Subject: Small tracked robot for bomb disposal teams

Hello,

We equip police bomb disposal teams and need a small tracked robot with a manipulator arm and gripper. It goes up to a suspect object while the technician stays back. We expect to take 150 a year.

One technician takes it out of a car alone, so it may weigh 25 kg at most with battery and disruptor fitted, and needs a handle that a gloved hand fits behind (40 mm of room). The base must pack to 700 mm long. To go down bus aisles it may be 430 mm wide with the disruptor off.

It has to climb kerbs of 180 mm and stairs of 180 mm rise at 35 degrees, and drive at 0.8 m/s or more on the flat.

The arm must reach 600 mm from its shoulder and lift 2.3 kg there, on level ground. It must grip a 60 mm pipe and turn it over.

Our disruptor set weighs about 1.8 kg. Its barrel is 30 mm in diameter, with a groove for a detent; when fired it flies backward and its own line catches it. The line canister, sight and aiming camera clamp round a 35 mm tube. The set must come off a MIL-STD-1913 rail, and a shot must not harm the arm. We supply the firing line.

The operator needs to see ahead in the dark, behind, and at the gripper, and to listen and talk. If the radio link drops, the robot must stop and hold its position within 1 second.

It works outdoors in rain, mud and splashes, but not under water. A job lasts up to two hours, with about a quarter of that spent moving. Charging must not mean opening the robot.

Regards

---

## What the stairs ask of the tracks

Stair noses lie 180 / sin 35° = 314 mm apart. To rest on two of them at all times, the robot needs 628 mm of flat track. A kerb of 180 mm is also far above a small wheel's axle, so something must reach over it.

| Choice | Option | At the brief's limits | Result |
|---|---|---|---|
| Tracks | One long fixed pair | 628 + 2 x 76 = 780 mm long | Over 700 mm |
| | Short pair, 310 mm between axles | Can rest on one nose | Rocks |
| | Short pair, flippers in front, stabilisers behind | 310 + 2 x 168 = 646 mm flat | Chosen |
| Arm joints | Gearmotor on the joint's axis | 94 mm wide before any final stage | Too wide |
| | Motor along the link, worm at the joint | 50 mm wide case and shell | Chosen |
| Disruptor | Clamped hard | The turret holds only 14 / 0.197 = 71 N at the barrel | Shot overloads it |
| | Sliding in a sleeve | Little more than a detent's force reaches the arm until the line pulls | Chosen |

With the stabilisers folded forward, the base measures 617 mm from handle to flipper tips.

## One motor, three belts

Each wheel is one long pulley, with the main belt inboard and a flipper belt outboard. One 90 W gearmotor a side therefore drives the main belt and both flipper belts. The wheels have 44 teeth of 10 mm pitch, a pitch radius of 70 mm. At 130 rpm that gives 0.95 m/s.

A 20:48 spur pair lets the motor lie across the hull beside the axle. The pinion has two bearings of its own, so the motor's shaft carries torque only. Each rear axle slides 2 mm either way, pushed by a cam, to tension its main belt. An eccentric pin in each tip tensions the flipper belt.

## Flippers that may slip

The front flippers share a 12 mm steel shaft through the hollow wheel shafts. A fall on one tip would break gears, so a friction clutch slips at 40 N m. If one flipper takes all of that, the shaft's ends see at most 16 x 40,000 x 8.94 / (π x (8.94⁴ - 5⁴)) = 316 MPa, counting only the ring between the flats and the M5 screw's hole. Quenched and tempered 42CrMo4 carries this: it yields at about 0.58 x 900 = 520 MPa in shear.

The stabilisers need no motor. The same clutch, with a lighter spring, holds them to 30 N m and they are set by hand. Their shaft is in two halves with an Oldham coupling, so each track can be tensioned alone.

## What each axis needs and has

I take 20.1 kg for the robot, 1.7 kg for the upper arm with its two motors, 1.4 kg for forearm and gripper, and 2.0 kg for the tool set with its mount.

| Axis | Worst need | N m | Rated / peak, N m |
|---|---|---|---|
| Each track | 35° stairs: (113 + 16 N drag) x 0.070 / 2 | 4.5 | 4.8 / 12 |
| Flippers | Load ahead, up on tips and rear wheels: 220 N x 360 / 478 x 0.168 | 28 | 35 / 40 |
| Stabilisers | Half the weight at the tips, held: 99 N x 0.168 | 17 | slip at 30 |
| Turret | Detent: 65 N x 0.197 | 13 | 14 / 16 |
| Shoulder | Load 15, tools 7.5, forearm 6, upper arm 2.3 | 31 | 35 / 40 |
| Elbow | Load 8.7, forearm 2.1, tools 2 | 13 | 22 / 25 |
| Wrist roll | 2.3 kg held 100 mm off centre | 2.3 | 3 / 4 |
| Gripper | 23 N a pad at friction 0.5, x 0.098 x 2 | 4.5 | 10 / 13.5 |

The turret's two bearings stand 39 mm apart, so about 33 N m from the outstretched arm and its sideways offset puts 850 N on each. Shoulder and elbow have sprung brakes, because a shaken worm can creep.

The grip motor stays in the forearm and drives a worm through the middle of the wrist. No wire crosses the roll joint, so it turns endlessly.

## Letting the shot go

The barrel slides in a 35 mm sleeve with plain bushes, which also carries canister, sight and camera. A spring plunger holds it by its groove and lets go at about 65 N, to be measured: above 71 N it needs a softer spring. As the line catches the barrel, it pulls on the canister and so on the arm. That force is still to be asked of the buyer; if the turret can't hold it, the line needs an anchor on the hull. A cross bolt in a rail groove places the mount. Behind the forearm's wall, a metal plate takes the rail's screws.

## Pieces at 150 robots a year

| Pieces | Material | Process | What it asks of the shape |
|---|---|---|---|
| Wheels, flippers (4 each), tub | PA6-GF30 | Moulded | Draft; wheel rims turned true afterwards |
| Track skids | HDPE | Moulded | Draft, slides for the guide grooves |
| Belts | Natural rubber on aramid cord | Pressed | Parting along the guide rib |
| Nose, tail, deck and frame, arm shells, forearm, covers | PA12 | Sintered | No draft; brass inserts where screws carry load |
| Side frames, tail cover, arm plate, drum, worm cases | 6061-T6 | Milled | Rounded pocket corners, few set-ups |
| Wheel shafts, joint axles, clutch hubs | 7075-T6 | Turned | Seats in steps |
| Flipper gear pair | 16MnCr5 | Hobbed, case-hardened | Ground seats |
| Joint worms | C45 | Turned, flanks hardened | Ground journals |
| Clutch plates, links, brackets, cheeks | Aluminium, stainless | Laser cut | Flat, at most one bend |

The main bought parts are the gearmotors, bearings, bronze worm wheels, rail, battery, cameras, lamp, speaker, microphone, radio computer and antenna.

## Power and wires

A 14.4 V, 20 Ah pack holds 288 Wh. I expect about 17 W standing and 270 W moving, or 80 W on average: 3.6 hours. A capped socket in the tail charges it in place.

The arm's lead runs through the hollow turret, shoulder and elbow axles. Stop pins hold the turret to 343°, so the lead twists but never winds up. A watchdog can open the motor relay, and the brakes on tracks, flippers, shoulder and elbow then close.

## Building and opening it

Each drive is built on its own plate and goes through its side frame as a unit. The two sides close on the tub; deck frame, nose and tail follow, then wheels and belts. A flipper belt is hung on its wheel first, and the flipper is pushed into it with its roller turned back.

The arm is built from the turret outward, each link open until its leads are plugged in. For service, four screws free the battery from below. The deck hatch pulls out with the arm in place.

## Check against the brief

| Target | Verdict |
|---|---|
| 150 a year | Met: moulds are kept to tub, skids, wheels, flippers and belts |
| 25 kg | Met by estimate: 17.6 kg budget plus 1.6 kg of stabilisers; the pieces add up to about 20.1 kg. To be weighed |
| 700 mm packed | Met: 617 mm |
| 430 mm wide, disruptor off | Met: 390 mm |
| Hand room 40 mm | Met with the handle swung out: 47 mm, and 47 - 6 = 41 mm at the charging socket's cap. The socket sits in a recess 2 mm deep; on the tail's face its cap would stand out 8 mm and leave 39 mm |
| 180 mm kerbs, 35° stairs | Peak drive force is enough: 2 x 12 / 0.070 = 343 N for 129 N. Climbing, and the motors' heat on long flights, to be tested |
| 0.8 m/s | Met: 0.95 m/s |
| 600 mm reach | Met: 666 mm to the middle of the pads |
| 2.3 kg at full reach | Met by estimate on level ground, front flippers flat: shoulder 31 of 35 N m; centre of gravity with the arm straight out to the right (2.3 x 711 + 2.0 x 427 + 1.4 x 482 + 1.7 x 185) / 22.4 = 155 mm out, and at worst, with the turret about 13° further round, about 160 mm, inside the belts' 174 mm. To be tested |
| 60 mm pipe, turned over | Opening met: at least 80 mm between the pads; hold on the pipe to be tested |
| Disruptor, rail, harmless shot | Sizes fit; firing to be tested |
| Sight and sound | Fitted: three cameras, infrared lamp, speaker, microphone. The front camera must be ordered sensitive to infrared; view in the dark and speech to be tested |
| Stop and hold in 1 s | Holding missed until turret, wrist and gripper are shown to hold without brakes; stopping to be tested |
| Rain and splashes | Gaskets and silicone in the seams; to be tested |
| Two hours, charging closed | Charging met; running time to be tested |

These trade-offs remain:

- With the load held ahead, the centre of gravity lies about 50 mm in front of the front axle. The controller must limit reach by flipper angle.
- With the load at full reach to the side, the robot has almost no margin on a slope. The drive board therefore has a tilt sensor, by which the controller limits sideways reach, and driving while the arm is out to the side. Before release the limits have to be worked out and tested.
- With the disruptor fitted, its canister stands about 85 mm outside the left flipper.
- Folded stabilisers and front flippers turned back would collide. Nothing senses the stabilisers' angle yet: they need a sensor, by which the controller stops the flippers short.
- Turret, wrist and gripper have no brakes and rely on their gearing. Before release all three must be shown to hold with the relay open, shaken and on a slope, with 2.3 kg off centre; whichever creeps needs a sprung brake, and room for a longer motor.
- The flipper motor must be ordered at 132 mm long: it ends 2 mm from the right frame.
- The clutches need a friction of about 0.37, so their nuts are set on test.

The model doesn't have any brakes yet, or room for longer motors, at turret, wrist and gripper.

design.py (build123d, millimetres) builds the pieces and their assembly, and ends with product, the parts list, where each made piece names the folder of its shop programs. Its other words: bodies: what moves as one, the first standing still; joins: how the copies of a body hold; joints: a tree, each at 0 in the pose drawn; stops: copies that meet at the end of a range; couples: gears, screws, belts and cables; followers: pushed along until they touch; rolls: how it runs on the floor; cables: drawn only; order: each copy with the way it comes from, and how far; show: about six seconds of the product at work; along: threaded on before the wire is fixed; yearly: how many are made in a year; spec: the ratings, loads, sizes and flows of such a product; drives: what moves each axis; tools: tool points with their payload. Part 1 of 5:

FILE: design.py
"""Tracked bomb disposal robot with driven front flippers, rear stabilisers and a five-axis arm. +y is forward."""

import functools
import math
from collections import namedtuple

from build123d import *


ADD, CUT, KEEP = Mode.ADD, Mode.SUBTRACT, Mode.INTERSECT
BOTH = (1, -1)
CLEAR = {2: 2.4, 2.5: 2.9, 2.9: 3.3, 3: 3.4, 4: 4.5, 5: 5.5, 6: 6.6}
PITCH = {2: 0.4, 2.5: 0.45, 3: 0.5, 4: 0.7, 5: 0.8, 6: 1, 8: 1.25}
PILOT = 2.3  # for 2.9 screws that form their own thread
DRAFT = 0.6  # on moulded walls
CORNER_R = 1.5  # in the inside corners of moulded walls
EDGE = 0.4  # lead-in on turned ends and shoulders
TIGHT = 0.01  # press of a bearing on its shaft and in its seat
SLIDE = 0.02  # play of a bearing ring that is clamped along its axis
PIN_TIGHT = 0.02  # a hole that grips a dowel pin is reamed so much under
BEARINGS = {"6801": (12, 21, 5, 14.9), "6802": (15, 24, 5, 17.9), "6804": (20, 32, 7, 23.8), "6805": (25, 37, 7, 28.8), "6905": (25, 42, 9, 30.3), "7900": (10, 22, 6, 13.8), "7200": (10, 30, 9, 17)}

# Running gear. Sizes across the robot count from its centre plane.
WHEELBASE, AXLE_Z, HALF_WIDTH = 310, 76, 195
BELT_PITCH, WHEEL_TEETH, TIP_TEETH = 10, 44, 13  # T10 teeth
WHEEL_R, TIP_R = (n * BELT_PITCH / math.tau for n in (WHEEL_TEETH, TIP_TEETH))
BELT_IN, BELT_OUT, CLEAT, TOOTH, GUIDE, GUIDE_W = 0.93, 2.47, 3.5, 2.5, 5, 5
CORD_T, CORD_EDGE, GUIDE_GROOVE_W = 0.6, 1.5, 6.2
MAIN_BELT, FLIPPER_BELT = (86, 131), (133, 174)
MAIN_CLEATS, FLIPPER_CLEATS = 21, 13
FLIPPER_L = 175.5
FLIPPER_DROP = math.degrees(math.asin((WHEEL_R - TIP_R) / FLIPPER_L))
DOME_R, DOME_IN = 69, 175
WEB = (130, 134)
WHEEL_BOLT_R, HOUSING_BOLT_R, HUB_BOLT_R = 20.5, 26, 17
ROLLER, ROLLER_PIN_D, ROLLER_JOURNAL, ROLLER_THROW = (138, 169), 20, 13.9, 3  # the pin is an eccentric that tensions the belt
ROLLER_PIN_TURN, ROLLER_SLACK = 135, 5  # as set, the roller can go back by so much, for its belt to go on
ROLLER_PIN_AT = tuple(Vector(FLIPPER_L, 0) + Vector(ROLLER_THROW, 0).rotate(Axis.Z, ROLLER_PIN_TURN))[:2]
CHEEK, CHEEK_SCREWS = (136, 137.5), [(82, 22), (82, -22), (128, 0)]
SHAFT_D, SHAFT_END, SHAFT_FLAT, FLAT_FROM = 12, 185.5, 9, 171.5
WHEEL_BEARINGS, SHAFT_BEARING, HOUSING_D, SHAFT_FLOAT = (81, 110), 141, 43, 0.5
SHAFT_BORE, SHAFT_BUSH, HOUSING_FLANGE_D = 15, (16, 12), 61

# Spur stages of tracks and flippers
SPUR_M, GEAR_Z, PINION_Z, SPUR_LASH = 1.5, 48, 20, 0.08
SPUR_CD = SPUR_M * (GEAR_Z + PINION_Z) / 2
GEAR_FACE, MOTOR_FACE, MOTOR_TILT, PINION_BEARINGS = (61, 71), 53, 25, (55, 75.8)
MOTOR_BOLT_R, MOUNT_R, MOUNT_SPREAD, MOUNT_FLANGE = 17.5, 27.5, 45, 60
DRIVE_PLATE_Z, DRIVE_BOSS_D, DRIVE_EARS, DRIVE_EAR_R = 77, 62, [(0, 40), (0, -40)], 5.5
TAKE_UP, CAM_D, CAM_THROW, CAM_T = 2, 20, 2.5, 4  # each rear axle slides so far either way, to tension its track
SLOT_COVER = 2 * TAKE_UP + 1  # the drive plate reaches so far past its boss and screw holes, to keep the frame's slots shut
DRIVE_PLATE_R = DRIVE_BOSS_D / 2 + SLOT_COVER
FLIPPER_DRIVE = (12, 9)  # the flipper motor's shaft: diameter, and size across its flats
CLUTCH_D, CLUTCH_FLAT, CLUTCH_SCREW, REAR_CLUTCH_SHIFT = 24, 21, 36.5, -34
CLUTCH_KEY, CLUTCH_KEY_AT, CLUTCH_KEY_SEAT, CLUTCH_KEYWAY = (4, 45), 52.5, 3.5, 7.8  # DIN 6885 A 4 x 4 x 45; the floors of seat and keyway count from the axis
COUPLING_X, COUPLING_D, COUPLING_WEB, COUPLING_PLAY = -30.5, 50, 5, 0.2  # the Oldham coupling between the stabilisers' two shafts
DOG_L, DOG_TONGUE = 21.5, (40, 20, 8)
THRUST_WASHER, STABILISER_CLIP = (56.3, 57.3), (11.5, 55.2, 56.3)
LINING, PRESSURE_T = 1.5, 3
REAR_SPRING, FRONT_SPRING = (1.5, 2.2), (2, 2.85)  # thickness and fitted height of each clutch's disc spring

# Hull
HULL_Z, DECK_Z, WALL = (18, 134), 138, 3
FRAME, FRAME_R, FRAME_SKIN = (81, 85), 69, 1.2
TUB_Y, NOSE_Y, TAIL_Y, NOTCH_Y, SHELF_Z = (-33, 345), 375, -72, -46, 100
DECK_Y, TONGUE_HALF, TONGUE_Y, PANEL_T = (14, 186), 68, 203.5, 5
BAY_Y, BAY_D, GASKET_T, GASKET_GROOVE = 209, 77, 3, 2
BAY = [(-75, BAY_Y), (75, BAY_Y), (75, 306), (58, 325), (-5, 337), (-75, 297)]
RAIL_Z = (25, 127)  # rows of the frame screws
TUB_SCREWS = [(y, z) for y in (-9, WHEELBASE + 9) for z in RAIL_Z]
SKID_SCREWS = [(y, z) for y in (92, WHEELBASE - 92) for z in RAIL_Z]
NOSE_SCREWS = [(WHEELBASE + 48, AXLE_Z + z) for z in (-30, 30)]
TAIL_SCREWS = [(-44, AXLE_Z + z) for z in (-36, 12)]
DECK_SCREWS = [(s * 76, y) for s in BOTH for y in (22, 162)]
COVER_SCREWS, COVER_WASHER_T = [(s * 75, y) for s in BOTH for y in (-24, 6)], 1.2
PLATE_SCREWS = [(s * 75, y) for s in BOTH for y in (196, 335)]
BATTERY, BATTERY_FLANGE, BATTERY_Y = (132, 126, 41), (142, 162, 4), 154  # the flange is a skid plate, flush with the belly
BATTERY_SEAT, BATTERY_GASKET = HULL_Z[0] + BATTERY_FLANGE[2], (1.6, 4.6)  # the gasket's edges count from the pack's sides
BATTERY_SCREWS = [(s * 45, BATTERY_Y + t * 74.5) for s in BOTH for t in BOTH]
SOCKET_Y, SOCKET_SCREW = 207, 19
WELL_RIB_PLAY, WELL_KEY = 0.15, (30, 4, 4)  # the key: its place across, width and depth
DRIVE_BOARD, DRIVE_BOARD_AT, BOARD_T = (128, 104), (0, 139, 77), 1.6
DRIVE_BOARD_HOLES = [(s * 59, t * 47) for s in BOTH for t in BOTH]
VOLTS = 14.4
DRIVE_PLUGS = {"battery": (-4, 44), "right track": (-38, -10), "flippers": (0, -10), "left track": (38, -10), "right encoder": (-54, 2), "left encoder": (54, 2),
               "main switch": (49, 42), "radio": (-54, 18), "arm": (-54, 31), "flipper angle": (-46, 44), "lamp": (-35, 44), "brake": (-25, 44),
               "brake resistor": (57, -4.6), "charger": (-6, 27)}
SPREADER_Y, SPREADER_T, PAD_T = (-52, -16), 3, 1
WINDOW_X, WINDOW_Z, SOUND_Z, REAR_CAMERA_Z, EYE_SCREW = 25, 99, 55, 50, 14
PANEL_SCREWS, PANEL_SINK = [(-60, 116), (60, 116), (0, 48)], 2
ANTENNA_AT, ANTENNA_L, SWITCH_AT = (-50, -59), 455, (51, -59)
CHARGE_AT, CHARGE_SINK = (-44, 52), 2  # the capped charging socket in the tail's back, under the handle, sunk to leave room for a gloved hand
RESISTOR_Y, RESISTOR_Z, RESISTOR_HOLES, RESISTOR_LUG = 250.5, 109, [(s * 19.85, s * 10.7) for s in BOTH], 2  # a 50 W clad resistor above the flipper motor, which the right frame cools
BOX_X, BOX_Y = 37, -104
RADIO_AT, RADIO_HOLES = (0, -42, 131), [(s * 27, t * 23) for s in BOTH for t in BOTH]
HANDLE_AT, HANDLE_HALF, HANDLE_D, GRIP_D, BRACKET_T = (-100, 81), 76, 18, 24, 3
HANDLE_WALL, HANDLE_PLUG_L, HANDLE_COLLAR = 1.5, 12, 2  # a tube with a plug bonded in each end
HANDLE_PIVOT, BRACKET_X, HANDLE_SWING = (-96, 46), 79.9, (-26.4, 158)  # the handle swings out on its links
BRACKET_Z, BRACKET_FOOT, BRACKET_SCREWS = (38, 70), 60, [(68, 45), (68, 63)]
SENSOR_WALL, SENSOR_POST, HEAD_SCREWS = 28, 4.6, [(s * 7.5, -22.5) for s in BOTH]

# Worm joints: z along the axis from the worm's plane, x toward the motor. The shoulder has the large set, turret and elbow the small one. Inside
# hand: the side of the axis on which the worm lies; spread: how much further out each of the axle's bearings ends
WormSet = namedtuple("WormSet", "module d teeth width thread hand room bolt_r bolt_angles keys slope bearing spread", defaults=("6805", 0))
SMALL_SET = WormSet(1.5, 18, 32, 12, 18, 1, 54, 31.5, (25, 155, 225, 315), (0,), ((12, 0), (-20, 3.5), (-23, 6.5)))
LARGE_SET = WormSet(2, 24, 28, 15, 24, -1, 63.5, 36.5, (36, 144, 225, 315), (0, 180), ((8, 0), (-12.5, 0.8), (-23, 4.4)))
TURRET_SET = SMALL_SET._replace(bearing="6905", spread=9)  # 39 apart, its bearings stand 177 N m: five times the moment of the loaded arm
WORM_LASH, KEY_L = 0.1, 16
CASE_HALF, CASE_WALL, CASE_FRONT, CASE_BACK, LID_TOP, COVER_THREAD = 17, 3, 34, -23, 20, 8.2
JOINT_END, WHEEL_HUB, JOINT_FLOAT, WORM_BEARINGS, WORM_SHIM = 15, 8, 0.15, (-20, 26.8), 0.2
FLANGE, FLANGE_D, FLANGE_BOLT_R, FLANGE_PILOT, AXLE_BORE = (29.5, 35.5), 48, 19, 22, 15
MOTOR_PLATE_T, MOTOR_PLATE_RECESS, PLATE_BOLT, ARM_MOTOR_BOLT_R = 6, 2, 13.5, 13
SHELL_HALF, SKIN, JOINT_COVER_T = 25, 2.5, 2
LIMITER_D, LIMITER_HEAD = 7, (9, 1)  # headed metal sleeves carry the case screws' preload past the nylon

# Arm: x across from the turret axis, y along each link
TURRET_AT, TURRET_CASE_Z, TURRET_CASE_TURN = (25, 325), 136, 215
PLATE_TOP, PLATE_EDGE_R, PLATE_FOOT, PEDESTAL_R, PEDESTAL_TOP, TURRET_TOP = 156, 3, 4, 46, 166, 176.5
PLATE_PILOT, PLATE_POST_D = 50, 6.5
SHOULDER_AT, DRUM_R, DRUM_X, DRUM_SCREW_R = (20, 238), 49, (14.5, 42), 43
TURRET_FLAT_R, TURRET_SKIRT_R, NECK_Y, NECK_TOP, DRUM_WALL = 42, 37, (-27, 30), 187, 2.5
DRUM_FOOT_SCREWS, CABLE_WINDOW, HOOD_SCREWS = [(20, -22), (20, 24), (29, -12), (28, 14)], (36.5, -6, 10, 180, 203), [(-13, 186), (17, 186)]
STOP_R, STOP_D, STOP_L = 33, 5, 12  # the turret's two stop pins
TURRET_STOP = 180 - 2 * math.degrees(math.asin(STOP_D / 2 / STOP_R))
UPPER_L, UPPER_X, CRANK, BEAM_Z, BEAM_LEFT, ELBOW_R = 280, -22, 28, (-14, 53), -43, 46
SHELL_SCREWS, BACK_HEADS, NECK_D = [(86, 43), (130, -5), (226, -6)], [(-13, 150), (-35, 228)], (60, 52)
JOINT_BOARD, JOINT_BOARD_HOLES = (76, 36), [(s * 34.5, t * 14.5) for s in BOTH for t in BOTH]
JOINT_PLUGS = {"in": (-25.5, 4.5), "motor 1": (-7.8, 4.5), "motor 2": (9.9, 4.5), "out": (26.5, 4.5), "angle 1": (-32, -6), "angle 2": (32, -6), "camera": (22, -6)}
UPPER_BOARD_AT, FORE_BOARD_AT, TURRET_BOARD_AT = (-4.5, 180, 6.7), (63, -26), (34, 228, 146.5)
FORE_X, FORE_R, FORE_HALF, BOX_HALF, BOX_U, BOX_Z, LID_Z = -90, 34, 28, 41, (98, 190), (-40, 20), 17
LID_SCREWS = [(s * x, u) for s in BOTH for x, u in ((22.5, 46), (22.5, 78), (35.5, 108), (35.5, 138), (35.5, 168))]
LID_SPARE = (FORE_X, 186)  # a screw closes this hole for accessories
POD_R, POD_U, POD_Z, CAP_SCREW_R = 24, (104, 180), 41, 28
POD_BACK, POD_PLUG_D, POD_PLUGS = 5, 7, [(FORE_X + s * EYE_SCREW, POD_Z) for s in BOTH]  # plugged holes for the screwdriver
RAIL_U, RAIL_Z0, RAIL_SCREWS, RAIL_H = (104, 184), -10, (112, 124, 164, 176), 9.35
RAIL_GROOVE, RAIL_SEAT, RAIL_WALL, RAIL_PLATE_T, RECOIL_U = (5.2, 3), 5, 6, 5, 139  # the cross bolt lies in the groove at RECOIL_U
HUB_SCREW_R, HUB_T = 28.5, 4.5
TOOL_AT, BARREL_D, MOUNT_U, CLAMP_X, CLAMP_GAP = (-197, 55), 30, (129.5, 148.5), 28, 5.5
SLEEVE_D, SLEEVE_U, SLEEVE_BUSH = 35, (112, 192), (32, 12)  # the barrel slides in a sleeve under the clamps
DETENT_U, DETENT_NOSE, DETENT_BALL, DETENT_BOSS = sum(MOUNT_U) / 2, 15.4, (4.5, 0.95), 28  # from the barrel's axis; the ball's centre lies so far behind the nose
TURRET_POSE, SHOULDER_POSE, ELBOW_POSE = -4.5, 20, -51

# Wrist and gripper: z along the roll axis from the front of the forearm
WRIST_Z, WRIST_SCREWS, WRIST_BEARINGS, WRIST_CAP_R = -10, [(s * 34, t * 22) for s in BOTH for t in BOTH], (2, 25), 19
WRIST_SHOULDER = (WRIST_BEARINGS[0] + 7, WRIST_BEARINGS[1])  # in the housing, between its bearings
ROLL_M, ROLL_GEAR_Z, ROLL_PINION_Z = 1, 36, 18
ROLL_GEAR_SCREW, ROLL_PINION_SCREWS = -10.5, (-24.5, -19.5)
ROLL_CD = ROLL_M * (ROLL_GEAR_Z + ROLL_PINION_Z) / 2
STANDOFFS, STANDOFF_L, WRIST_PLATE_T, SMALL_BOLT_R = [(-24, 0), (14, 20), (14, -20)], 30, 3, 8.5
WRIST_DOWELS, WRIST_DOWEL_GRIP, ROLL_BUSH = [(-14, 19), (-14, -19)], 7, (9, 6, 4)
GRIP_M, GRIP_WORM_D, GRIP_Z = 1, 12, 21
GRIP_CD = (GRIP_WORM_D + GRIP_M * GRIP_Z) / 2
WRIST_DRIVE, GRIP_PIN_Z = (6, 4), -21  # the wrist motors' shafts: diameter, and size across the grip motor's flats
PIVOT_Z, YOKE_FLAT, YOKE_SLOT, YOKE_FLAT_FROM, YOKE_SLOT_FROM, GREASE_Z = 98, 12.5, 9.2, 52, 72, 59
FINGER_L, FINGER_HALF, FORK_HALF, FORK_DEPTH, DRIVE_PIN_R, FINGER_OPEN = 110, 9, 4.2, 13, 6, 27
FINGER_HOLES = [(9, 30), (13.5, 48), (10.5, 66)]
PAD_T_TIP, PAD_NOTCH, LINING_T = 6.5, (24, 4.5), 2


def lathe(outside, inside=(), grooves=()):
    """Outside and inside are rows of z, diameter, z, diameter, z ...; a pair of diameters is a cone. Grooves are (root, from, to)."""
    return {"outside": outside, "inside": inside, "grooves": grooves}


def tip_d(module, teeth):
    return module * (teeth + 2)


def wheel_shaft(driven):
    clip = GEAR_FACE[0] if driven else WHEEL_BEARINGS[0]
    return lathe([clip - 3.5, 25 + TIGHT, WHEEL_BEARINGS[1] + 7, 28, 123.5, 52, WEB[0], 28, SHAFT_BEARING + 5],
                 [clip - 3.5, SHAFT_BUSH[0] - 2 * TIGHT, clip - 3.5 + SHAFT_BUSH[1] + 0.5, SHAFT_BORE, 83 if driven else 92, 19.4, SHAFT_BEARING, 21 - TIGHT, SHAFT_BEARING + 5], [(23.9, clip - 1.3, clip)])


HOUSING = lathe([FRAME[0], HOUSING_D - 0.04, FRAME[1], HOUSING_FLANGE_D, 92, 41.5, 122], [FRAME[0], 37 - TIGHT, WHEEL_BEARINGS[0] + 7, 35, WHEEL_BEARINGS[1], 37 - TIGHT, 122])
TRACK_GEAR = lathe([GEAR_FACE[0], tip_d(SPUR_M, GEAR_Z), GEAR_FACE[1], 38, 79, 28.6, WHEEL_BEARINGS[0]], [GEAR_FACE[0], 25.03, WHEEL_BEARINGS[0]])
CLUTCH_GEAR = lathe([GEAR_FACE[0], tip_d(SPUR_M, GEAR_Z), GEAR_FACE[1]], [GEAR_FACE[0], CLUTCH_D + 0.06, GEAR_FACE[1]])
PINION = lathe([PINION_BEARINGS[0], 15 + TIGHT, MOUNT_FLANGE, 17.8, GEAR_FACE[0] - 0.4, tip_d(SPUR_M, PINION_Z), GEAR_FACE[1] + 0.5, 17.8, PINION_BEARINGS[1], 15 + TIGHT, PINION_BEARINGS[1] + 5],
               [PINION_BEARINGS[0], 8.1, PINION_BEARINGS[1] + 5])
CLUTCH_HUB = lathe([SENSOR_WALL, 20, 42, CLUTCH_D, GEAR_FACE[1] + LINING, 48, 76.5], [SENSOR_WALL, SHAFT_D, 76.5])
HUB_NOSE = SHAFT_BEARING + 5 + SHAFT_FLOAT  # the screw draws the hub onto the shaft's shoulder, clear of the bearing
FLIPPER_HUB = lathe([HUB_NOSE, 14.8, 148.5, 20, DOME_IN - 5, 44, DOME_IN, 20, 186], [HUB_NOSE, SHAFT_D, FLAT_FROM, 8, 186])
TIP_ROLLER = lathe([ROLLER[0], 34.4, ROLLER[1]], [ROLLER[0], ROLLER_JOURNAL + 0.1, ROLLER[1]], [(28.7, sum(ROLLER) / 2 - 3, sum(ROLLER) / 2 + 3)])
ROLLER_PIN = lathe([CHEEK[1], ROLLER_PIN_D, 179, ROLLER_PIN_D + 2, 181.5])
HANDLE_PLUG = lathe([-HANDLE_PLUG_L, HANDLE_D - 2 * HANDLE_WALL - 0.1, 0, HANDLE_D, HANDLE_COLLAR])
TURRET_SPACER = lathe([WHEEL_HUB, 29, JOINT_END], [WHEEL_HUB, 25.1, JOINT_END])
TURRET_SEAT = TURRET_CASE_Z + FLANGE[1]
TURRET_DISC = lathe([PEDESTAL_TOP + 1, 2 * PEDESTAL_R - 2, 173.5, (2 * PEDESTAL_R - 2, 2 * TURRET_FLAT_R), TURRET_TOP], [PEDESTAL_TOP + 1, 2 * TURRET_SKIRT_R, TURRET_SEAT, FLANGE_PILOT + 0.05, TURRET_TOP])
ELBOW_HUB = lathe([FLANGE[1], 2 * FORE_R, FLANGE[1] + HUB_T, FLANGE_D, FLANGE[1] + 6], [FLANGE[1], FLANGE_PILOT + 0.05, FLANGE[1] + 6])
GUIDE_SLEEVE = lathe([SLEEVE_U[0], SLEEVE_D - 0.04, SLEEVE_U[1]],
                     [SLEEVE_U[0], SLEEVE_BUSH[0] - 2 * TIGHT, SLEEVE_U[0] + SLEEVE_BUSH[1], BARREL_D + 1, SLEEVE_U[1] - SLEEVE_BUSH[1], SLEEVE_BUSH[0] - 2 * TIGHT, SLEEVE_U[1]])
WRIST_CAP = lathe([32, 44, 36.5], [32, 28.5, 32.6, 23.9, 36.5])
YOKE = lathe([-17, 20 + TIGHT, 32, 23.5, 40.5, 40, YOKE_FLAT_FROM, (40, 52), YOKE_SLOT_FROM, 52, 102, (52, 42), 107], [-17, 10, 107], [(19, -15.3, -14), (21.5, 33.6, 35.6)])
ROLL_GEAR = lathe([-14, 32, -7, tip_d(ROLL_M, ROLL_GEAR_Z), -1, 23.6, WRIST_BEARINGS[0]], [-14, 20.03, WRIST_BEARINGS[0]])
ROLL_PINION = lathe([-27, 13, -7.5, tip_d(ROLL_M, ROLL_PINION_Z), -0.5, ROLL_BUSH[1] - 0.04, ROLL_BUSH[2] - 0.3])
ROLL_SOCKET = -16  # floor of the pinion's bore
GRIP_WORM = lathe([-24, 7.96, YOKE_SLOT_FROM + 1, 12, PIVOT_Z - 8, GRIP_WORM_D + 2 * GRIP_M, PIVOT_Z + 8], grooves=[(9, 76, PIVOT_Z - 8)])
GRIP_COUPLING = lathe([-30, 12, -26.5, 14, -18.1], [-30, WRIST_DRIVE[1] - 2 * EDGE, -24.2, 8, -18.1])  # its face leaves the worm 0.1 of end play
GRIP_SOCKET = (WRIST_DRIVE[0] + 0.3, WRIST_DRIVE[1] + 0.15)


def centres(gears):
    return (gears.d + gears.module * gears.teeth) / 2


def joint_bearings(gears):
    end = JOINT_END + gears.spread
    return -end, end - BEARINGS[gears.bearing][2]


def joint_axle(gears):
    end = JOINT_END + gears.spread
    return lathe([-end - 7.5, 25 + TIGHT, end, 28, FLANGE[0], FLANGE_D, FLANGE[1], FLANGE_PILOT, FLANGE[1] + 3], [-end - 7.5, AXLE_BORE, FLANGE[1] + 3], [(23.9, -end - 1.3, -end), (26, end + 1.8, end + 3.8)])


def joint_lid(gears):
    """The turret's lid has its bearing in a boss, which the arm plate holds."""
    end, flange = JOINT_END + gears.spread, [12, gears.room - 0.04, CASE_HALF, 2 * gears.bolt_r + 9, LID_TOP]
    outside = flange + [PLATE_PILOT - 0.04, LID_TOP + gears.spread] if gears.spread else [WHEEL_HUB, 42] + flange
    bearing_d = BEARINGS[gears.bearing][1]
    return lathe(outside, [outside[0], bearing_d - TIGHT, end + JOINT_FLOAT, bearing_d - 4, end + 0.6, 28.4, outside[-1]])


def worm_blank(gears):
    """The far journal slides into its bearing as the worm is screwed through the wheel; the near bearing is pressed on before."""
    far, near = WORM_BEARINGS
    return lathe([far, 10 - SLIDE, far + 6, 13.4, -gears.thread / 2, gears.d + 2 * gears.module, gears.thread / 2, 13.4, near, 10 + TIGHT, 37])


# Outlines and features that many pieces share
def polar(r, angle, centre=(0, 0)):
    return centre[0] + r * math.cos(math.radians(angle)), centre[1] + r * math.sin(math.radians(angle))


def ring(r, count, first=45, centre=(0, 0)):
    return [polar(r, first + k * 360 / count, centre) for k in range(count)]


def side_line(rows):
    """One side of a turned piece as (radius, z) corners."""
    line = []
    for z0, d, z1 in zip(rows[::2], rows[1::2], rows[2::2]):
        for d, z in zip(d if isinstance(d, tuple) else (d, d), (z0, z1)):
            line += [] if line and line[-1] == (d / 2, z) else [(d / 2, z)]
    return line


def turned_section(spec):
    """The half section, counter-clockwise, with its square outer corners chamfered."""
    outside = side_line(spec["outside"])
    corners = outside + (side_line(spec["inside"]) or [(0, outside[0][1]), (0, outside[-1][1])])[::-1]
    section = []
    for a, b, c in zip(corners[-1:] + corners, corners, corners[1:] + corners[:1]):
        before, after = Vector(*b) - Vector(*a), Vector(*c) - Vector(*b)
        if b[0] and before.normalized().cross(after.normalized()).Z > 0.99 and min(before.length, after.length) > 0.9:
            section += [tuple(Vector(*b) + way.normalized() * EDGE)[:2] for way in (-before, after)]
        else:
            section.append(b)
    return section


def polygon(corners, radius=0):
    with BuildSketch() as shape:
        with BuildLine():
            FilletPolyline(*corners, radius=radius, close=True) if radius else Polyline(*corners, close=True)
        make_face()
    return shape.sketch


def rectangle(x0, x1, y0, y1, radius=0):
    return polygon([(x0, y0), (x1, y0), (x1, y1), (x0, y1)], radius)


def circles(d, spots=((0, 0),)):
    with BuildSketch() as shape:
        with Locations(*spots):
            Circle(d / 2)
    return shape.sketch


def wrap(*rounds):
    """The outline that a band takes round circles (x, y, radius), given counter-clockwise."""
    pairs = list(zip(rounds, rounds[1:] + rounds[:1]))
    normals = [math.degrees(math.atan2(b[1] - a[1], b[0] - a[0]) - math.acos((a[2] - b[2]) / math.dist(a[:2], b[:2]))) for a, b in pairs]
    with BuildSketch() as shape:
        with BuildLine():
            for k, (a, b) in enumerate(pairs):
                CenterArc(a[:2], a[2], normals[k - 1], (normals[k] - normals[k - 1]) % 360)
                Line(polar(a[2], normals[k], a), polar(b[2], normals[k], b))
        make_face()
    return shape.sketch


def pad(sketch, start, end, on=Plane.XY, mode=ADD):
    extrude(on.offset(min(start, end)) * sketch, abs(end - start), dir=on.z_dir, mode=mode)


def drafted(sketch, root, tip, on=Plane.XY, mode=ADD, draft=DRAFT):
    """A moulded pad that narrows from its root to its tip."""
    extrude(on.offset(root) * sketch, abs(tip - root), dir=on.z_dir * math.copysign(1, tip - root), taper=draft, mode=mode)


def peg(d, root, tip, spots=((0, 0),), mode=ADD):
    """A moulded boss or core pin along z."""
    for x, y in spots:
        spun([(0, root), (d / 2, root), (d / 2 - abs(tip - root) * math.tan(math.radians(DRAFT)), tip), (0, tip)], Plane((x, y, 0)), mode)


def rounded(sketch, start, end, at_start, at_end, on=Plane.XY):
    """A pad with its end edges rounded."""
    with BuildPart() as body:
        pad(sketch, start, end, on)
        for face, radius in ((0, at_start), (-1, at_end)):
            if radius:
                fillet(body.faces().sort_by(Axis(on.origin, on.z_dir))[face].edges(), radius)
    return body.part


def block(x0, x1, y0, y1, z0, z1, mode=ADD, radius=0):
    pad(rectangle(*sorted((x0, x1)), *sorted((y0, y1)), radius), z0, z1, mode=mode)


def rod_z(d, z0, z1, spots=((0, 0),), mode=ADD):
    pad(circles(d, spots), z0, z1, mode=mode)


def rod_x(d, x0, x1, spots=((0, 0),), mode=ADD):
    pad(circles(d, spots), x0, x1, Plane.YZ, mode)


def rod_y(d, y0, y1, spots=((0, 0),), mode=ADD):
    pad(circles(d, spots), -y0, -y1, Plane.XZ, mode)


def spun(corners, at=Plane.XY, mode=ADD):
    revolve(at.location * Plane.XZ.location * polygon(corners), Axis(at.origin, at.z_dir), mode=mode)


def turned(spec):
    spun(turned_section(spec))
    for root, z0, z1 in spec["grooves"]:
        pad(circles(100) - circles(root), z0, z1, mode=CUT)


def tapped(rod, d, face, depth, spots=((0, 0),)):
    """Blind tapped holes from a face; depth has the sign of their direction. The drill goes three pitches further."""
    rod(d, face, face + depth, spots, CUT)
    rod(d - PITCH[d], face, face + depth + math.copysign(3 * PITCH[d], depth), spots, CUT)


def reamed(d, face, depth, spots):
    """Blind dowel holes along z. The drill goes 1 further."""
    rod_z(d, face, face + depth, spots, CUT)
    rod_z(round(d - 0.2, 1), face, face + depth + math.copysign(1, depth), spots, CUT)


def seat(d, mouth, floor, at=Plane.XY, lead=EDGE):
    """A bore for a bearing or pilot, with a lead-in at its mouth."""
    spun([(0, mouth), (d / 2 + EDGE, mouth), (d / 2, mouth + math.copysign(lead, floor - mouth)), (d / 2, floor), (0, floor)], at, CUT)


def blended(sketch, radius):
    """An outline with its inside corners rounded."""
    with BuildSketch() as outline:
        add(sketch)
        offset(amount=radius)
        offset(amount=-radius)
    return outline.sketch


def countersunk(d, face, depth, spots):
    """Holes along z for ISO 10642 heads."""
    way, head = math.copysign(1, depth), 1.12 * d
    for x, y in spots:
        spun([(0, face), (head, face), (CLEAR[d] / 2, face + way * (head - CLEAR[d] / 2)), (CLEAR[d] / 2, face + depth), (0, face + depth)], Plane((x, y, 0)), CUT)


def involute(module, teeth, lash):
    """Teeth of 20 degrees, one of them on +x."""
    pitch_r = module * teeth / 2
    base, tip, root = pitch_r * math.cos(math.radians(20)), pitch_r + module + 0.05, pitch_r - 1.25 * module
    inv = lambda r: math.tan(a := math.acos(min(base / r, 1))) - a
    half = lambda r: math.degrees((math.pi * module / 2 - lash) / (2 * pitch_r) + inv(pitch_r) - inv(r))
    foot = root + 0.3 * module
    radii = [foot + (tip - foot) * k / 4 for k in range(5)]
    toe = half(foot) + math.degrees(0.2 * module / root)
    flank = [(root, toe)] + [(r, half(r)) for r in radii]
    tooth = [(r, -a) for r, a in flank] + flank[::-1]
    return Face(Wire.make_polygon([polar(r, a + k * 360 / teeth) for k in range(teeth) for r, a in tooth]))


def toothed(spec, module, teeth, lash):
    """A turned blank with teeth on its largest step."""
    at = spec["outside"].index(tip_d(module, teeth))
    gaps = (circles(tip_d(module, teeth) + 4) - involute(module, teeth, lash)).face()
    turned(spec)
    pad(gaps, spec["outside"][at - 1], spec["outside"][at + 1], mode=CUT)


def wheel_gap(module, d, teeth, z):
    """The gap that a right-handed worm of pitch diameter d rolls into its wheel, at z from their middle plane."""
    pitch_r, slant = module * teeth / 2, math.tan(math.radians(20))
    tip, root = (math.sqrt((d / 2 + k * module) ** 2 - z**2) - d / 2 for k in (1, 1.25))
    corners = []
    for side in BOTH:
        flank = []
        for k in range(5):
            depth = tip - (tip + 1.55 * module) * k / 4
            r = math.hypot(d / 2 + depth, z)
            along = module / 2 * math.asin(z / r) + side * (math.pi * module / 4 + WORM_LASH / 2 - (r - d / 2) * slant)
            touch = depth / (-module / 2 * z / r**2 - side * slant * (d / 2 + depth) / r)
            flank.append((math.hypot(pitch_r - depth, touch), math.degrees(math.atan2(-touch, pitch_r - depth) + (along + touch) / pitch_r)))
        corners += [polar(r, a) for r, a in [(pitch_r - root, flank[0][1])] + flank][::-side]
    return Wire.make_polygon([(x, y, z) for x, y in corners])


def throated(module, d, teeth, width):
    """A worm wheel's rim, whose teeth wrap round the worm; one of them is on +x."""
    pitch_r = module * teeth / 2
    rod_z(2 * pitch_r + 3 * module, -width / 2, width / 2)
    Torus(pitch_r + d / 2, d / 2 - module, mode=CUT)
    gap = Solid.make_loft([wheel_gap(module, d, teeth, (width + 0.2) * k / 4) for k in range(-2, 3)])
    for first in (0.5, 1.5, 2.5):
        add([Rot(0, 0, (first + k) * 360 / teeth) * gap for k in range(0, teeth - int(first), 3)], mode=CUT)


def worm_gap(module, lash):
    """Width of a worm's groove at its root."""
    return math.pi * module / 2 + lash - 2.5 * module * math.tan(math.radians(20))


def worm_thread(module, d, lash, middle, turns):
    """One right-handed start, whose groove passes +x at middle."""
    lead, root, top = math.pi * module, d / 2 - 1.25 * module, d / 2 + 1.1 * module
    low = worm_gap(module, lash) / 2
    high = low + (top - root) * math.tan(math.radians(20))
    section = Plane.XZ * polygon([(root, -low), (top, -high), (top, high), (root, low)])
    groove = Solid.sweep(section.face(), Wire(Edge.make_helix(lead, lead, d / 2)), is_frenet=True)
    for k in range(-turns, turns):
        add(Pos(0, 0, middle + k * lead) * groove, mode=CUT)


def keyway(z0, z1, turn=0):
    pad(Rot(0, 0, turn) * rectangle(0, 15.3, -3, 3), z0, z1, mode=CUT)  # DIN 6885, 6 x 6


def double_flat(d, across):
    return circles(d) & rectangle(-d, d, -across / 2, across / 2)


def key_outline(width, length, middle=0):
    reach = (length - width) / 2
    return wrap((0, middle - reach, width / 2), (0, middle + reach, width / 2))


def key_seat(middle, turn=0):
    pad(key_outline(6, KEY_L, middle), 9, 14, Plane.YZ.rotated((0, 0, turn)), CUT)  # DIN 6885 A 6 x 6 x 16


# Running gear
def belt_stations(length, tip_r, count, first=0):
    """Even places along a belt's pitch line from the back of its wheel, each with x pointing outward."""
    slant = math.asin((WHEEL_R - tip_r) / length)
    big, run, small = WHEEL_R * (math.pi / 2 + slant), length * math.cos(slant), tip_r * (math.pi / 2 - slant)
    half = big + run + small
    for k in range(count):
        s = (first + k * 2 * half / count) % (2 * half)
        side, s = (1, s) if s <= half else (-1, 2 * half - s)
        angle = math.degrees(math.pi - min(s, big) / WHEEL_R - max(s - big - run, 0) / tip_r)
        along = min(max(s - big, 0), run) / run
        x, y = polar(WHEEL_R + (tip_r - WHEEL_R) * along, angle, (length * along, 0))
        yield Pos(x, side * y) * Rot(0, 0, side * angle)


def belt_line(length, tip_r, out):
    return wrap((0, 0, WHEEL_R + out), (length, 0, tip_r + out))


def belt_outlines(length, tip_r, teeth, cleats):
    """The belt seen from the side: over its cleats, along its teeth, and along its guide rib. A nose of the mould carries the cord between every two teeth, and leaves a groove there."""
    cleat = polygon([(1, -2.3), (BELT_OUT + CLEAT, -1.5), (BELT_OUT + CLEAT, 1.5), (1, 2.3)])
    tooth = polygon([(-BELT_IN - TOOTH, -1.6), (0, -2.9), (0, 2.9), (-BELT_IN - TOOTH, 1.6)])
    outside = belt_line(length, tip_r, BELT_OUT) + [at * cleat for at in belt_stations(length, tip_r, cleats, 20)]
    inside = belt_line(length, tip_r, -BELT_IN) - [at * tooth for at in belt_stations(length, tip_r, teeth, BELT_PITCH / 2)]
    noses = [at * rectangle(-BELT_IN - 0.5, 0, -0.4, 0.4) for at in belt_stations(length, tip_r, teeth)]
    return outside, inside + noses, belt_line(length, tip_r, -BELT_IN - GUIDE)


BELTS = {"main": (MAIN_BELT, (WHEELBASE, WHEEL_R, 106, MAIN_CLEATS)), "flipper": (FLIPPER_BELT, (FLIPPER_L, TIP_R, 65, FLIPPER_CLEATS))}


def make_cord(kind):
    """The ply of aramid cord on a belt's pitch line"""
    (z0, z1), (length, tip_r, *_) = BELTS[kind]
    half = (z1 - z0) / 2 - CORD_EDGE
    with BuildPart() as cord:
        pad(belt_line(length, tip_r, CORD_T / 2) - belt_line(length, tip_r, -CORD_T / 2), -half, half)
    return cord.part


def belt_moulding(kind):
    (z0, z1), path = BELTS[kind]
    outside, inside, guide = belt_outlines(*path)
    half = (z1 - z0) / 2
    with BuildPart() as belt:
        pad(outside, -half, half)
        pad(guide, -half, half, mode=CUT)
        for s in BOTH:
            pad(inside, s * GUIDE_W / 2, s * half, mode=CUT)
    return belt.part


def make_belt(kind):
    """Rubber moulded over its cord, with nylon fabric on the teeth."""
    with BuildPart() as belt:
        add(belt_moulding(kind))
        add(make_cord(kind), mode=CUT)
    return belt.part


def make_main_belt():
    return make_belt("main")


def make_flipper_belt():
    return make_belt("flipper")


WHEEL_RIM, WHEEL_ENDS = WHEEL_R - BELT_IN - 0.02, (MAIN_BELT[0] + 0.5, FLIPPER_BELT[1] - 0.5)
TOOTH_GAP = (2.7, 3.8, 6)  # depth, and width at the root and at the rim, of a DIN 7721 T10 pulley's grooves
WHEEL_STOCK = 0.6  # on the moulding's rim at the parting face; the draft leaves 0.1 of it at the far end
GUIDE_GROOVES = [(2 * (WHEEL_RIM - GUIDE - 0.3), (sum(belt) - GUIDE_GROOVE_W) / 2, (sum(belt) + GUIDE_GROOVE_W) / 2) for belt in (MAIN_BELT, FLIPPER_BELT)]


def tooth_gap():
    depth, root, mouth = TOOTH_GAP
    side = [(WHEEL_RIM - depth, root / 2), (WHEEL_RIM + depth, mouth - root / 2)]
    return Rot(0, 0, 180 / WHEEL_TEETH) * polygon([(r, -w) for r, w in side] + side[::-1])


def wheel_moulding():
    """One pulley for a main belt and a flipper belt. The mould parts at the web. Inside"""
    rim, lining, mouth, parting, groove = WHEEL_RIM + WHEEL_STOCK, 62, 64.1, WEB[1], tooth_gap()
    with BuildPart() as wheel:
        for face, end, relief in zip(WEB, WHEEL_ENDS, (1.2, 0)):  # the web thins where it meets the rim
            way, slope = math.copysign(1, end - face), math.tan(math.radians(DRAFT))
            peg(2 * rim, parting, end)
            spun([(0, face), (28, face), (lining, face + relief), (lining + 26 * slope, face + way * 26), (mouth - 14 * slope, face + way * 28), (mouth, end), (0, end)], mode=CUT)
            for k in range(8):
                drafted(Rot(0, 0, 45 * k) * rectangle(28, lining + 1, -1.1, 1.1), face + relief, face + way * 26)
            spun([(0, face + way * 3), (27, face + way * 3), (lining - 2, face + way * 26), (lining - 2, face + way * 27), (0, face + way * 27)], mode=CUT)
            gap = extrude(Plane.XY.offset(parting) * groove, abs(end - parting), dir=(0, 0, way), taper=-DRAFT, mode=Mode.PRIVATE)
            add([Rot(0, 0, k * 360 / WHEEL_TEETH) * gap for k in range(WHEEL_TEETH)], mode=CUT)
        peg(26, *WEB, ring(46, 8, 22.5), CUT)
        peg(28.25, *WEB, mode=CUT)
        rod_z(CLEAR[4], *WEB, ring(WHEEL_BOLT_R, 6, 0), CUT)
    return wheel.part


def make_wheel():
    """The belts lie on the lands between the grooves. These are turned to one diameter after moulding, so the pitch is true across each belt."""
    with BuildPart() as wheel:
        add(wheel_moulding())
        pad(circles(2 * WHEEL_RIM), *WHEEL_ENDS, mode=KEEP)
        for root, z0, z1 in GUIDE_GROOVES:
            pad(circles(150) - circles(root), z0, z1, mode=CUT)
    return wheel.part


def arch(half, height):
    with BuildSketch() as shape:
        with BuildLine():
            ThreePointArc((half, 0), (0, height), (-half, 0))
            Line((-half, 0), (half, 0))
        make_face()
    return shape.sketch


def dome(radius, under):
    """The hub cover's cap out to a radius, lying so far under its surface."""
    rise = HALF_WIDTH - DOME_IN - 3
    sphere = (DOME_R**2 + rise**2) / (2 * rise)
    height = lambda r: HALF_WIDTH - under - sphere + math.sqrt(sphere**2 - r**2)
    with BuildPart() as cap:
        with BuildSketch(Plane.XZ):
            with BuildLine():
                Polyline((0, height(0)), (0, DOME_IN), (radius, DOME_IN), (radius, height(radius)))
                ThreePointArc((radius, height(radius)), (radius / 2, height(radius / 2)), (0, height(0)))
            make_face()
        revolve(axis=Axis.Z)
    return cap.part.rotate(Axis.Z, 180)


RUNNER, RUNNER_T = -BELT_IN - TOOTH - 1.7, 3.8  # the flipper's edge, from the belt's pitch line
RAIL_TOP, RAIL_FLOOR, RAIL_W, RAIL_SPAN = -BELT_IN - TOOTH - 0.4, -BELT_IN - GUIDE - 0.5, 3, (45, 144)


def flipper_slots():
    """Slanted slots along both runs of the belt."""
    return [Rot(0, 0, -s * FLIPPER_DROP) * wrap((x, s * 58.5, 2.2), (x - 3, s * 54.5, 2.2)) for s in BOTH for x in range(72, 139, 11)]


def spine(under):
    """The hump that grows out of the dome, so far under its surface."""
    sections = ((32, 27.5, 14), (100, 19.5, 12), (FLIPPER_L - 14 - under, 11, 7.3))
    return loft([Plane.YZ.offset(x) * Pos(0, DOME_IN) * arch(w - under, h - under) for x, w, h in sections], mode=Mode.PRIVATE)


def dome_hollow():
    """The room under the dome, between the hub's boss, its four screw bosses and their ribs"""
    ribs = [Rot(0, 0, 45 + 90 * k) * rectangle(12, DOME_R + 5, -1, 1) for k in range(4)]
    with BuildPart() as hollow:
        add(dome(DOME_R - 3.5, WALL).rotate(Axis.Z, 45))
        drafted(blended(circles(26) + circles(10, ring(HUB_BOLT_R, 4)) + ribs, CORNER_R + 0.1), HALF_WIDTH, DOME_IN - 1, mode=CUT)
        fillet([edge for face in hollow.faces().filter_by(GeomType.SPHERE) for edge in face.edges() if (edge @ 0.5).Z > DOME_IN + WALL], CORNER_R)
    return hollow.part


def make_flipper():
    cheek, edge, tip = DOME_IN + 4, WHEEL_R + RUNNER - RUNNER_T / 2, [ROLLER_PIN_AT]
    groove = [(sum(FLIPPER_BELT) + s * GUIDE_GROOVE_W) / 2 for s in (-1, 1)]
    with BuildPart() as skin:
        add(dome(DOME_R, 0))
        seam = wrap((0, 0, 30), (60, 0, 34)) - wrap((0, 0, 28.6), (60, 0, 32.6))
        add(extrude(Plane.XY.offset(DOME_IN + 4.5) * seam, 20, dir=(0, 0, 1), mode=Mode.PRIVATE) - dome(DOME_R + 1, 0.9), mode=CUT)
        add(rounded(belt_line(FLIPPER_L, TIP_R, RUNNER + 2.5) & rectangle(25, 250, -80, 80), DOME_IN, cheek, 0, 1.5))
        add(spine(0))
    # Runners, ribs and bosses under the skin
    with BuildPart() as ribs:
        for s in BOTH:
            run, (x0, x1), top = Rot(0, 0, -s * FLIPPER_DROP), RAIL_SPAN, WHEEL_R + RAIL_TOP
            drafted(run * wrap((37, s * edge, RUNNER_T / 2), (x1 + 2, s * edge, RUNNER_T / 2)), cheek, CHEEK[1])
            # Two rails carry the belt's teeth and guide its rib between them
            pad(run * polygon([(x0, s * edge), (x1, s * edge), (x1 - 6, s * top), (x0 + 6, s * top)]), groove[0] - RAIL_W, groove[1] + RAIL_W)
            pad(run * rectangle(30, 160, *sorted((s * (WHEEL_R + RAIL_FLOOR), s * WHEEL_R))), *groove, mode=CUT)
        for x, half in ((CHEEK_SCREWS[0][0], 42), (CHEEK_SCREWS[2][0], 28.5), (148, 22.5)):
            drafted(rectangle(x - 1.2, x + 1.2, -half, half), HALF_WIDTH - 5, CHEEK[1])
        peg(10.5, HALF_WIDTH - 5, CHEEK[1], CHEEK_SCREWS)
        peg(ROLLER_PIN_D + 5, cheek, ROLLER[1] + 0.5, tip)
    with BuildPart() as flipper:
        add(skin.part)
        add((dome_hollow() + spine(WALL)) - ribs.part, mode=CUT)
        add(ribs.part & Solid.make_box(300, 200, DOME_IN, Plane((-100, -100, 0))))
        peg(20.3, DOME_IN, 191, mode=CUT)
        peg(15.2, HALF_WIDTH + 1, 191, mode=CUT)
        peg(5, DOME_IN, DOME_IN + 14, ring(HUB_BOLT_R, 4), CUT)
        rod_z(5, CHEEK[1], CHEEK[1] + 9, CHEEK_SCREWS, CUT)
        for x, y in CHEEK_SCREWS:
            peg(5, CHEEK[1] + 9, DOME_IN + (1 if y else 7), [(x, y)], CUT)
        for slot in flipper_slots():
            drafted(slot, cheek + 0.2, DOME_IN, mode=CUT)
        rod_z(ROLLER_PIN_D + 0.2, ROLLER[1], cheek, tip, CUT)
        peg(ROLLER_PIN_D + 2.7, HALF_WIDTH, cheek, tip, CUT)
    return flipper.part


def make_flipper_cheek():
    """Closes the flipper's inner side and carries the roller pin's inner end. Its tip stops short, to pass through the slack belt."""
    tip_r = TIP_R + ROLLER_SLACK * math.sin(math.radians(FLIPPER_DROP))
    with BuildPart() as cheek:
        pad((belt_line(FLIPPER_L - ROLLER_SLACK, tip_r, RUNNER) & rectangle(53, 250, -80, 80)) - circles(2 * (WHEEL_R + 1.5)) - flipper_slots(), *CHEEK)
        rod_z(CLEAR[4], *CHEEK, CHEEK_SCREWS, CUT)
        rod_z(CLEAR[5], *CHEEK, [ROLLER_PIN_AT], CUT)
    return cheek.part


def make_turned(spec):
    with BuildPart() as piece:
        turned(spec)
    return piece.part


def make_tip_roller():
    return make_turned(TIP_ROLLER)


ROLLER_PIN_SLOT = (2.5, 180)  # width and floor


def make_roller_pin():
    """Turned by its slot, the journal moves the roller through 6; the screw through the cheek locks it."""
    with BuildPart() as pin:
        turned(ROLLER_PIN)
        pad(circles(ROLLER_PIN_D + 2) - circles(ROLLER_JOURNAL, [(0, -ROLLER_THROW)]), CHEEK[1], ROLLER[1] + 0.5, mode=CUT)
        tapped(rod_z, 5, CHEEK[1], 12)
        block(-12, 12, -ROLLER_PIN_SLOT[0] / 2, ROLLER_PIN_SLOT[0] / 2, ROLLER_PIN_SLOT[1], 182, CUT)
    return pin.part


def make_flipper_hub():
    with BuildPart() as hub:
        turned(FLIPPER_HUB)
        block(-6.05, 6.05, -SHAFT_FLAT / 2, SHAFT_FLAT / 2, FLAT_FROM, 186, CUT)
        rod_z(CLEAR[4], DOME_IN - 5, DOME_IN, ring(HUB_BOLT_R, 4), CUT)
    return hub.part


DOG_FACE = COUPLING_WEB / 2 + COUPLING_PLAY  # from the coupling's middle
CROSS_SHAFT = lathe([-SHAFT_END, SHAFT_D - 0.04, SHAFT_END])
STABILISER_SHAFT, STABILISER_STUB = (lathe([side * COUPLING_X + DOG_FACE, SHAFT_D - 0.04, SHAFT_END], grooves=[STABILISER_CLIP]) for side in BOTH)
COUPLING_DISC = lathe([-COUPLING_WEB / 2 - DOG_TONGUE[2], COUPLING_D, COUPLING_WEB / 2 + DOG_TONGUE[2]], [-COUPLING_WEB / 2 - DOG_TONGUE[2], 18, COUPLING_WEB / 2 + DOG_TONGUE[2]])
COUPLING_SLOT = DOG_TONGUE[1] + 0.1


def shaft_flats(spec):
    """Shoulder and end of the flats at both ends of a flipper shaft."""
    start = spec["outside"][0]
    return [(FLAT_FROM, SHAFT_END), (-FLAT_FROM if spec is CROSS_SHAFT else start + DOG_L + COUPLING_PLAY, start)]


def flipper_shaft(spec, key_at=None):
    with BuildPart() as shaft:
        turned(spec)
        for shoulder, end in shaft_flats(spec):
            if abs(end) == SHAFT_END:
                tapped(rod_z, 5, end, -math.copysign(13, end))
            for t in BOTH:
                block(-7, 7, t * (SHAFT_FLAT / 2 - 0.03), t * 7, shoulder, end, CUT)
        if key_at:
            pad(key_outline(*CLUTCH_KEY, key_at), CLUTCH_KEY_SEAT, SHAFT_D, Plane.YZ, CUT)
    return shaft.part


def make_cross_shaft():
    return flipper_shaft(CROSS_SHAFT, -CLUTCH_KEY_AT)


def make_stabiliser_shaft():
    """Carries the right stabiliser and the clutch, and slides with the right rear axle."""
    return flipper_shaft(STABILISER_SHAFT, CLUTCH_KEY_AT + REAR_CLUTCH_SHIFT)


def make_stabiliser_stub():
    """Carries the left stabiliser, and slides with the left rear axle."""
    return flipper_shaft(STABILISER_STUB)


DOG_TURN = 45  # so turned on their flats, the tongues of two dogs that face each other cross


def dog_socket():
    return Rot(0, 0, -DOG_TURN) * double_flat(SHAFT_D + 0.1, SHAFT_FLAT)


def make_coupling_dog():
    length, width, height = DOG_TONGUE
    with BuildPart() as dog:
        block(-length / 2, length / 2, -width / 2, width / 2, 0, height, radius=2)
        rod_z(width - 1, height, DOG_L)
        pad(dog_socket(), 0, DOG_L, mode=CUT)
    return dog.part

def make_coupling_disc():
    """Its two slots lie crosswise: the rear axles may stand 4 apart, and only torque passes between the stabilisers."""
    with BuildPart() as disc:
        turned(COUPLING_DISC)
        for side in BOTH:
            slot = Rot(0, 0, 45 - 45 * side) * rectangle(-COUPLING_D, COUPLING_D, -COUPLING_SLOT / 2, COUPLING_SLOT / 2)
            pad(slot, side * COUPLING_WEB / 2, side * COUPLING_D, mode=CUT)
    return disc.part


def make_wheel_shaft(driven):
    with BuildPart() as shaft:
        turned(wheel_shaft(driven))
        rod_z(4, 123, WEB[0], ring(WHEEL_BOLT_R, 6, 0), CUT)
        if driven:
            key_seat(GEAR_FACE[1])
    return shaft.part


def make_drive_shaft():
    return make_wheel_shaft(True)


def make_idler_shaft():
    return make_wheel_shaft(False)


def make_bearing_housing():
    with BuildPart() as housing:
        turned(HOUSING)
        rod_z(4, FRAME[1], 92, ring(HOUSING_BOLT_R, 4), CUT)
    return housing.part


GEAR_HOLES, GEAR_HOLE_D, CLUTCH_GEAR_HOLES, CLUTCH_GEAR_HOLE_D = ring(25.5, 12, 15), 10, ring(27.5, 18, 0), 6.5


def make_track_gear():
    with BuildPart() as gear:
        toothed(TRACK_GEAR, SPUR_M, GEAR_Z, SPUR_LASH)
        keyway(GEAR_FACE[0], WHEEL_BEARINGS[0])
        rod_z(GEAR_HOLE_D, *GEAR_FACE, GEAR_HOLES, CUT)
    return gear.part


def make_clutch_gear():
    """Case-hardened, like its pinion."""
    with BuildPart() as gear:
        toothed(CLUTCH_GEAR, SPUR_M, GEAR_Z, SPUR_LASH)
        rod_z(CLUTCH_GEAR_HOLE_D, *GEAR_FACE, CLUTCH_GEAR_HOLES, CUT)
    return gear.part


def make_pinion():
    """Runs in two bearings of its own, so that the gearhead's shaft carries torque only."""
    with BuildPart() as pinion:
        toothed(PINION, SPUR_M, PINION_Z, SPUR_LASH)
        block(0, 5.4, -1.5, 1.5, PINION_BEARINGS[0], PINION_BEARINGS[1] + 5, CUT)  # DIN 6885, 3 x 3
    return pinion.part


FLIPPER_SOCKET = (FLIPPER_DRIVE[0] + 0.15, FLIPPER_DRIVE[1] + 0.1)


def make_flipper_pinion():
    """Case-hardened. When the clutch slips it carries 16.7 N m: 72 MPa on the flats of its bore."""
    with BuildPart() as pinion:
        toothed(PINION, SPUR_M, PINION_Z, SPUR_LASH)
        pad(double_flat(*FLIPPER_SOCKET), PINION_BEARINGS[0], PINION_BEARINGS[1] + 5, mode=CUT)
    return pinion.part


MOUNT_DOWELS, MOUNT_SCREWS, MOUNT_CLAMP = ([polar(MOUNT_R, k * MOUNT_SPREAD) for k in ks] for ks in ((-1, 1), (-0.5, 0.5), (0,)))


def beside_pinion(spots):
    """Places on a motor mount, from the axle."""
    return [(x + SPUR_CD, y) for x, y in spots]


def make_motor_mount():
    with BuildSketch() as horseshoe:
        SlotArc(Edge.make_circle(MOUNT_R, start_angle=-MOUNT_SPREAD, end_angle=MOUNT_SPREAD), 8)
    with BuildPart() as mount:
        pad(wrap((0, 0, 23), (*MOUNT_DOWELS[0], 4), (*MOUNT_DOWELS[1], 4)) + horseshoe.sketch, MOTOR_FACE, MOUNT_FLANGE)
        pad(horseshoe.sketch, MOUNT_FLANGE, DRIVE_PLATE_Z)
        seat(24 + SLIDE, MOUNT_FLANGE, MOTOR_FACE)  # this bearing floats; the one in the drive plate locates the pinion
        seat(25.05, MOTOR_FACE, MOTOR_FACE + 1.8)
        countersunk(4, MOUNT_FLANGE, MOTOR_FACE - MOUNT_FLANGE, ring(MOTOR_BOLT_R, 4))
        tapped(rod_z, 4, DRIVE_PLATE_Z, -10, MOUNT_SCREWS + MOUNT_CLAMP)
        reamed(3 - PIN_TIGHT, DRIVE_PLATE_Z, -7, MOUNT_DOWELS)
    return mount.part


def make_drive_plate():
    """Ties an axle's housing to its motor, so that the gears keep their distance. At the rear it slides in the frame, on its boss, and covers the slots."""
    dowels, screws, clamp = (beside_pinion(spots) for spots in (MOUNT_DOWELS, MOUNT_SCREWS, MOUNT_CLAMP))
    tongue = wrap((0, 0, 17), (SPUR_CD, 0, 16.5)) + wrap((SPUR_CD, 0, 16), (*dowels[0], 4), (*screws[0], 5.6), (*clamp[0], CLEAR[4] / 2 + SLOT_COVER), (*screws[1], 5.6), (*dowels[1], 4))
    half, reach = 2 * TAKE_UP + DRIVE_EAR_R, DRIVE_EARS[0][1] + DRIVE_EAR_R
    ears = rectangle(-half, half, -reach, reach, DRIVE_EAR_R)
    with BuildPart() as plate:
        pad(blended(circles(2 * DRIVE_PLATE_R) + ears + tongue, 7.5), DRIVE_PLATE_Z, FRAME[0])
        rod_z(DRIVE_BOSS_D - 0.1, FRAME[0], FRAME[1])
        seat(HOUSING_D, FRAME[1], FRAME[0] - 0.2)
        rod_z(40, DRIVE_PLATE_Z, FRAME[0], mode=CUT)
        seat(24 - TIGHT, DRIVE_PLATE_Z, FRAME[0], Plane((SPUR_CD, 0, 0)))
        countersunk(4, DRIVE_PLATE_Z, FRAME[1] - DRIVE_PLATE_Z, ring(HOUSING_BOLT_R, 4))
        countersunk(4, FRAME[0], DRIVE_PLATE_Z - FRAME[0], screws)
        for d, spots in ((3.02, dowels), (CLEAR[4], clamp), (5, DRIVE_EARS)):
            rod_z(d, DRIVE_PLATE_Z, FRAME[0], spots, CUT)
    return plate.part


CAM_AT = ((HOUSING_FLANGE_D + CAM_D) / 2, AXLE_Z + CAM_THROW)


def make_tension_cam():
    """Turned with a pin key through the wheel's web, it pushes the rear axle's housing back."""
    with BuildPart() as cam:
        pad(circles(CAM_D, [(0, -CAM_THROW)]) - circles(4.1) - circles(4, [(0, -7.2)]), 0, CAM_T)
    return cam.part


def make_clutch_hub():
    """Keyed over its whole length: 80 MPa on the key's flank at 40 N m. The set screw only places it along the shaft."""
    with BuildPart() as hub:
        turned(CLUTCH_HUB)
        for s in BOTH:
            block(-15, 15, s * CLUTCH_FLAT / 2, s * 15, SENSOR_WALL, GEAR_FACE[0] - 1, CUT)
        block(0, CLUTCH_KEYWAY, -CLUTCH_KEY[0] / 2, CLUTCH_KEY[0] / 2, *CLUTCH_HUB["inside"][::2], CUT)
        rod_y(4, 0, 11, [(0, CLUTCH_SCREW)], CUT)
    return hub.part


def make_pressure_plate():
    with BuildPart() as plate:
        pad(circles(50) - (circles(CLUTCH_D + 0.3) & rectangle(-15, 15, -CLUTCH_FLAT / 2 - 0.15, CLUTCH_FLAT / 2 + 0.15)), 0, PRESSURE_T)
    return plate.part


def make_torque_arm():
    with BuildPart() as arm:
        pad(circles(50) + rectangle(0, 65, -7, 7, 2) - circles(CLUTCH_D + 0.4), 0, GEAR_FACE[1] - GEAR_FACE[0])
    return arm.part


SKID_REACH, SKID_FLOOR, SKID_T = WHEEL_R - BELT_IN - TOOTH - 0.3, WHEEL_R - BELT_IN - GUIDE - 0.6, 5.6


def make_track_skid():
    """Carries both runs of a main belt on their teeth, with the guide rib free in a groove"""
    reach, y0, y1, root, tip = SKID_REACH, 72, WHEELBASE - 72, FRAME[1], MAIN_BELT[1] - 4
    with BuildPart() as skid:
        for s in BOTH:
            runner = [(y0, reach - 6), (y0 + 14, reach), (y1 - 14, reach), (y1, reach - 6), (y1, reach - 6 - SKID_T), (y1 - 14, reach - SKID_T), (y0 + 14, reach - SKID_T), (y0, reach - 6 - SKID_T)]
            drafted(polygon([(y, AXLE_Z + s * z) for y, z in runner[::-s]]), root, tip, Plane.YZ)
            drafted(rectangle(y0 + 12, y1 - 12, *sorted((AXLE_Z + s * 44, AXLE_Z + s * (reach - 3)))), root, root + 4, Plane.YZ)
            block(*GUIDE_GROOVES[0][1:], y0, y1, AXLE_Z + s * SKID_FLOOR, AXLE_Z + s * WHEEL_R, CUT)
        for y in (y0 + 30, WHEELBASE / 2, y1 - 30):
            drafted(rectangle(y - 1.5, y + 1.5, AXLE_Z - reach + 4, AXLE_Z + reach - 4), root, tip - 3, Plane.YZ)
        pad(polygon([(100, AXLE_Z - 25), (tip - 3, AXLE_Z - reach + 7), (tip, AXLE_Z - reach + 7), (tip, AXLE_Z + reach - 7), (tip - 3, AXLE_Z + reach - 7), (100, AXLE_Z + 25)]), -y0 - 20, 20 - y1, Plane.XZ, CUT)
        rod_x(CLEAR[4], root, root + 4, SKID_SCREWS, CUT)
    return skid.part


# Hull
def motor_axes(side):
    """Axle and direction of each gearmotor on a side frame: right track; left track and flippers."""
    return [(0, MOTOR_TILT)] if side > 0 else [(0, -MOTOR_TILT), (WHEELBASE, 180)]


def on_side(side, spots):
    """Places on a side frame, whose x runs forward on the right and backward on the left."""
    return [(side * y, z) for y, z in spots]


def plate_clamps(y, angle):
    """Clearance and place of the three screws that clamp a drive plate to its frame."""
    spot = lambda a, b: polar(math.hypot(a, b), angle + math.degrees(math.atan2(b, a)), (y, AXLE_Z))
    return [(CLEAR[5], spot(*ear)) for ear in DRIVE_EARS] + [(CLEAR[4], spot(*beside_pinion(MOUNT_CLAMP)[0]))]


def frame_holes(side):
    """Countersunk holes of a side frame, and the others by their size."""
    front = ring(HOUSING_BOLT_R, 4, centre=(WHEELBASE, AXLE_Z))
    front = [(CLEAR[4], spot) for spot in front] if side > 0 else plate_clamps(*motor_axes(side)[1])
    return on_side(side, TUB_SCREWS + NOSE_SCREWS + TAIL_SCREWS), [(d, (side * y, z)) for d, (y, z) in front + [(CLEAR[4], spot) for spot in SKID_SCREWS]]
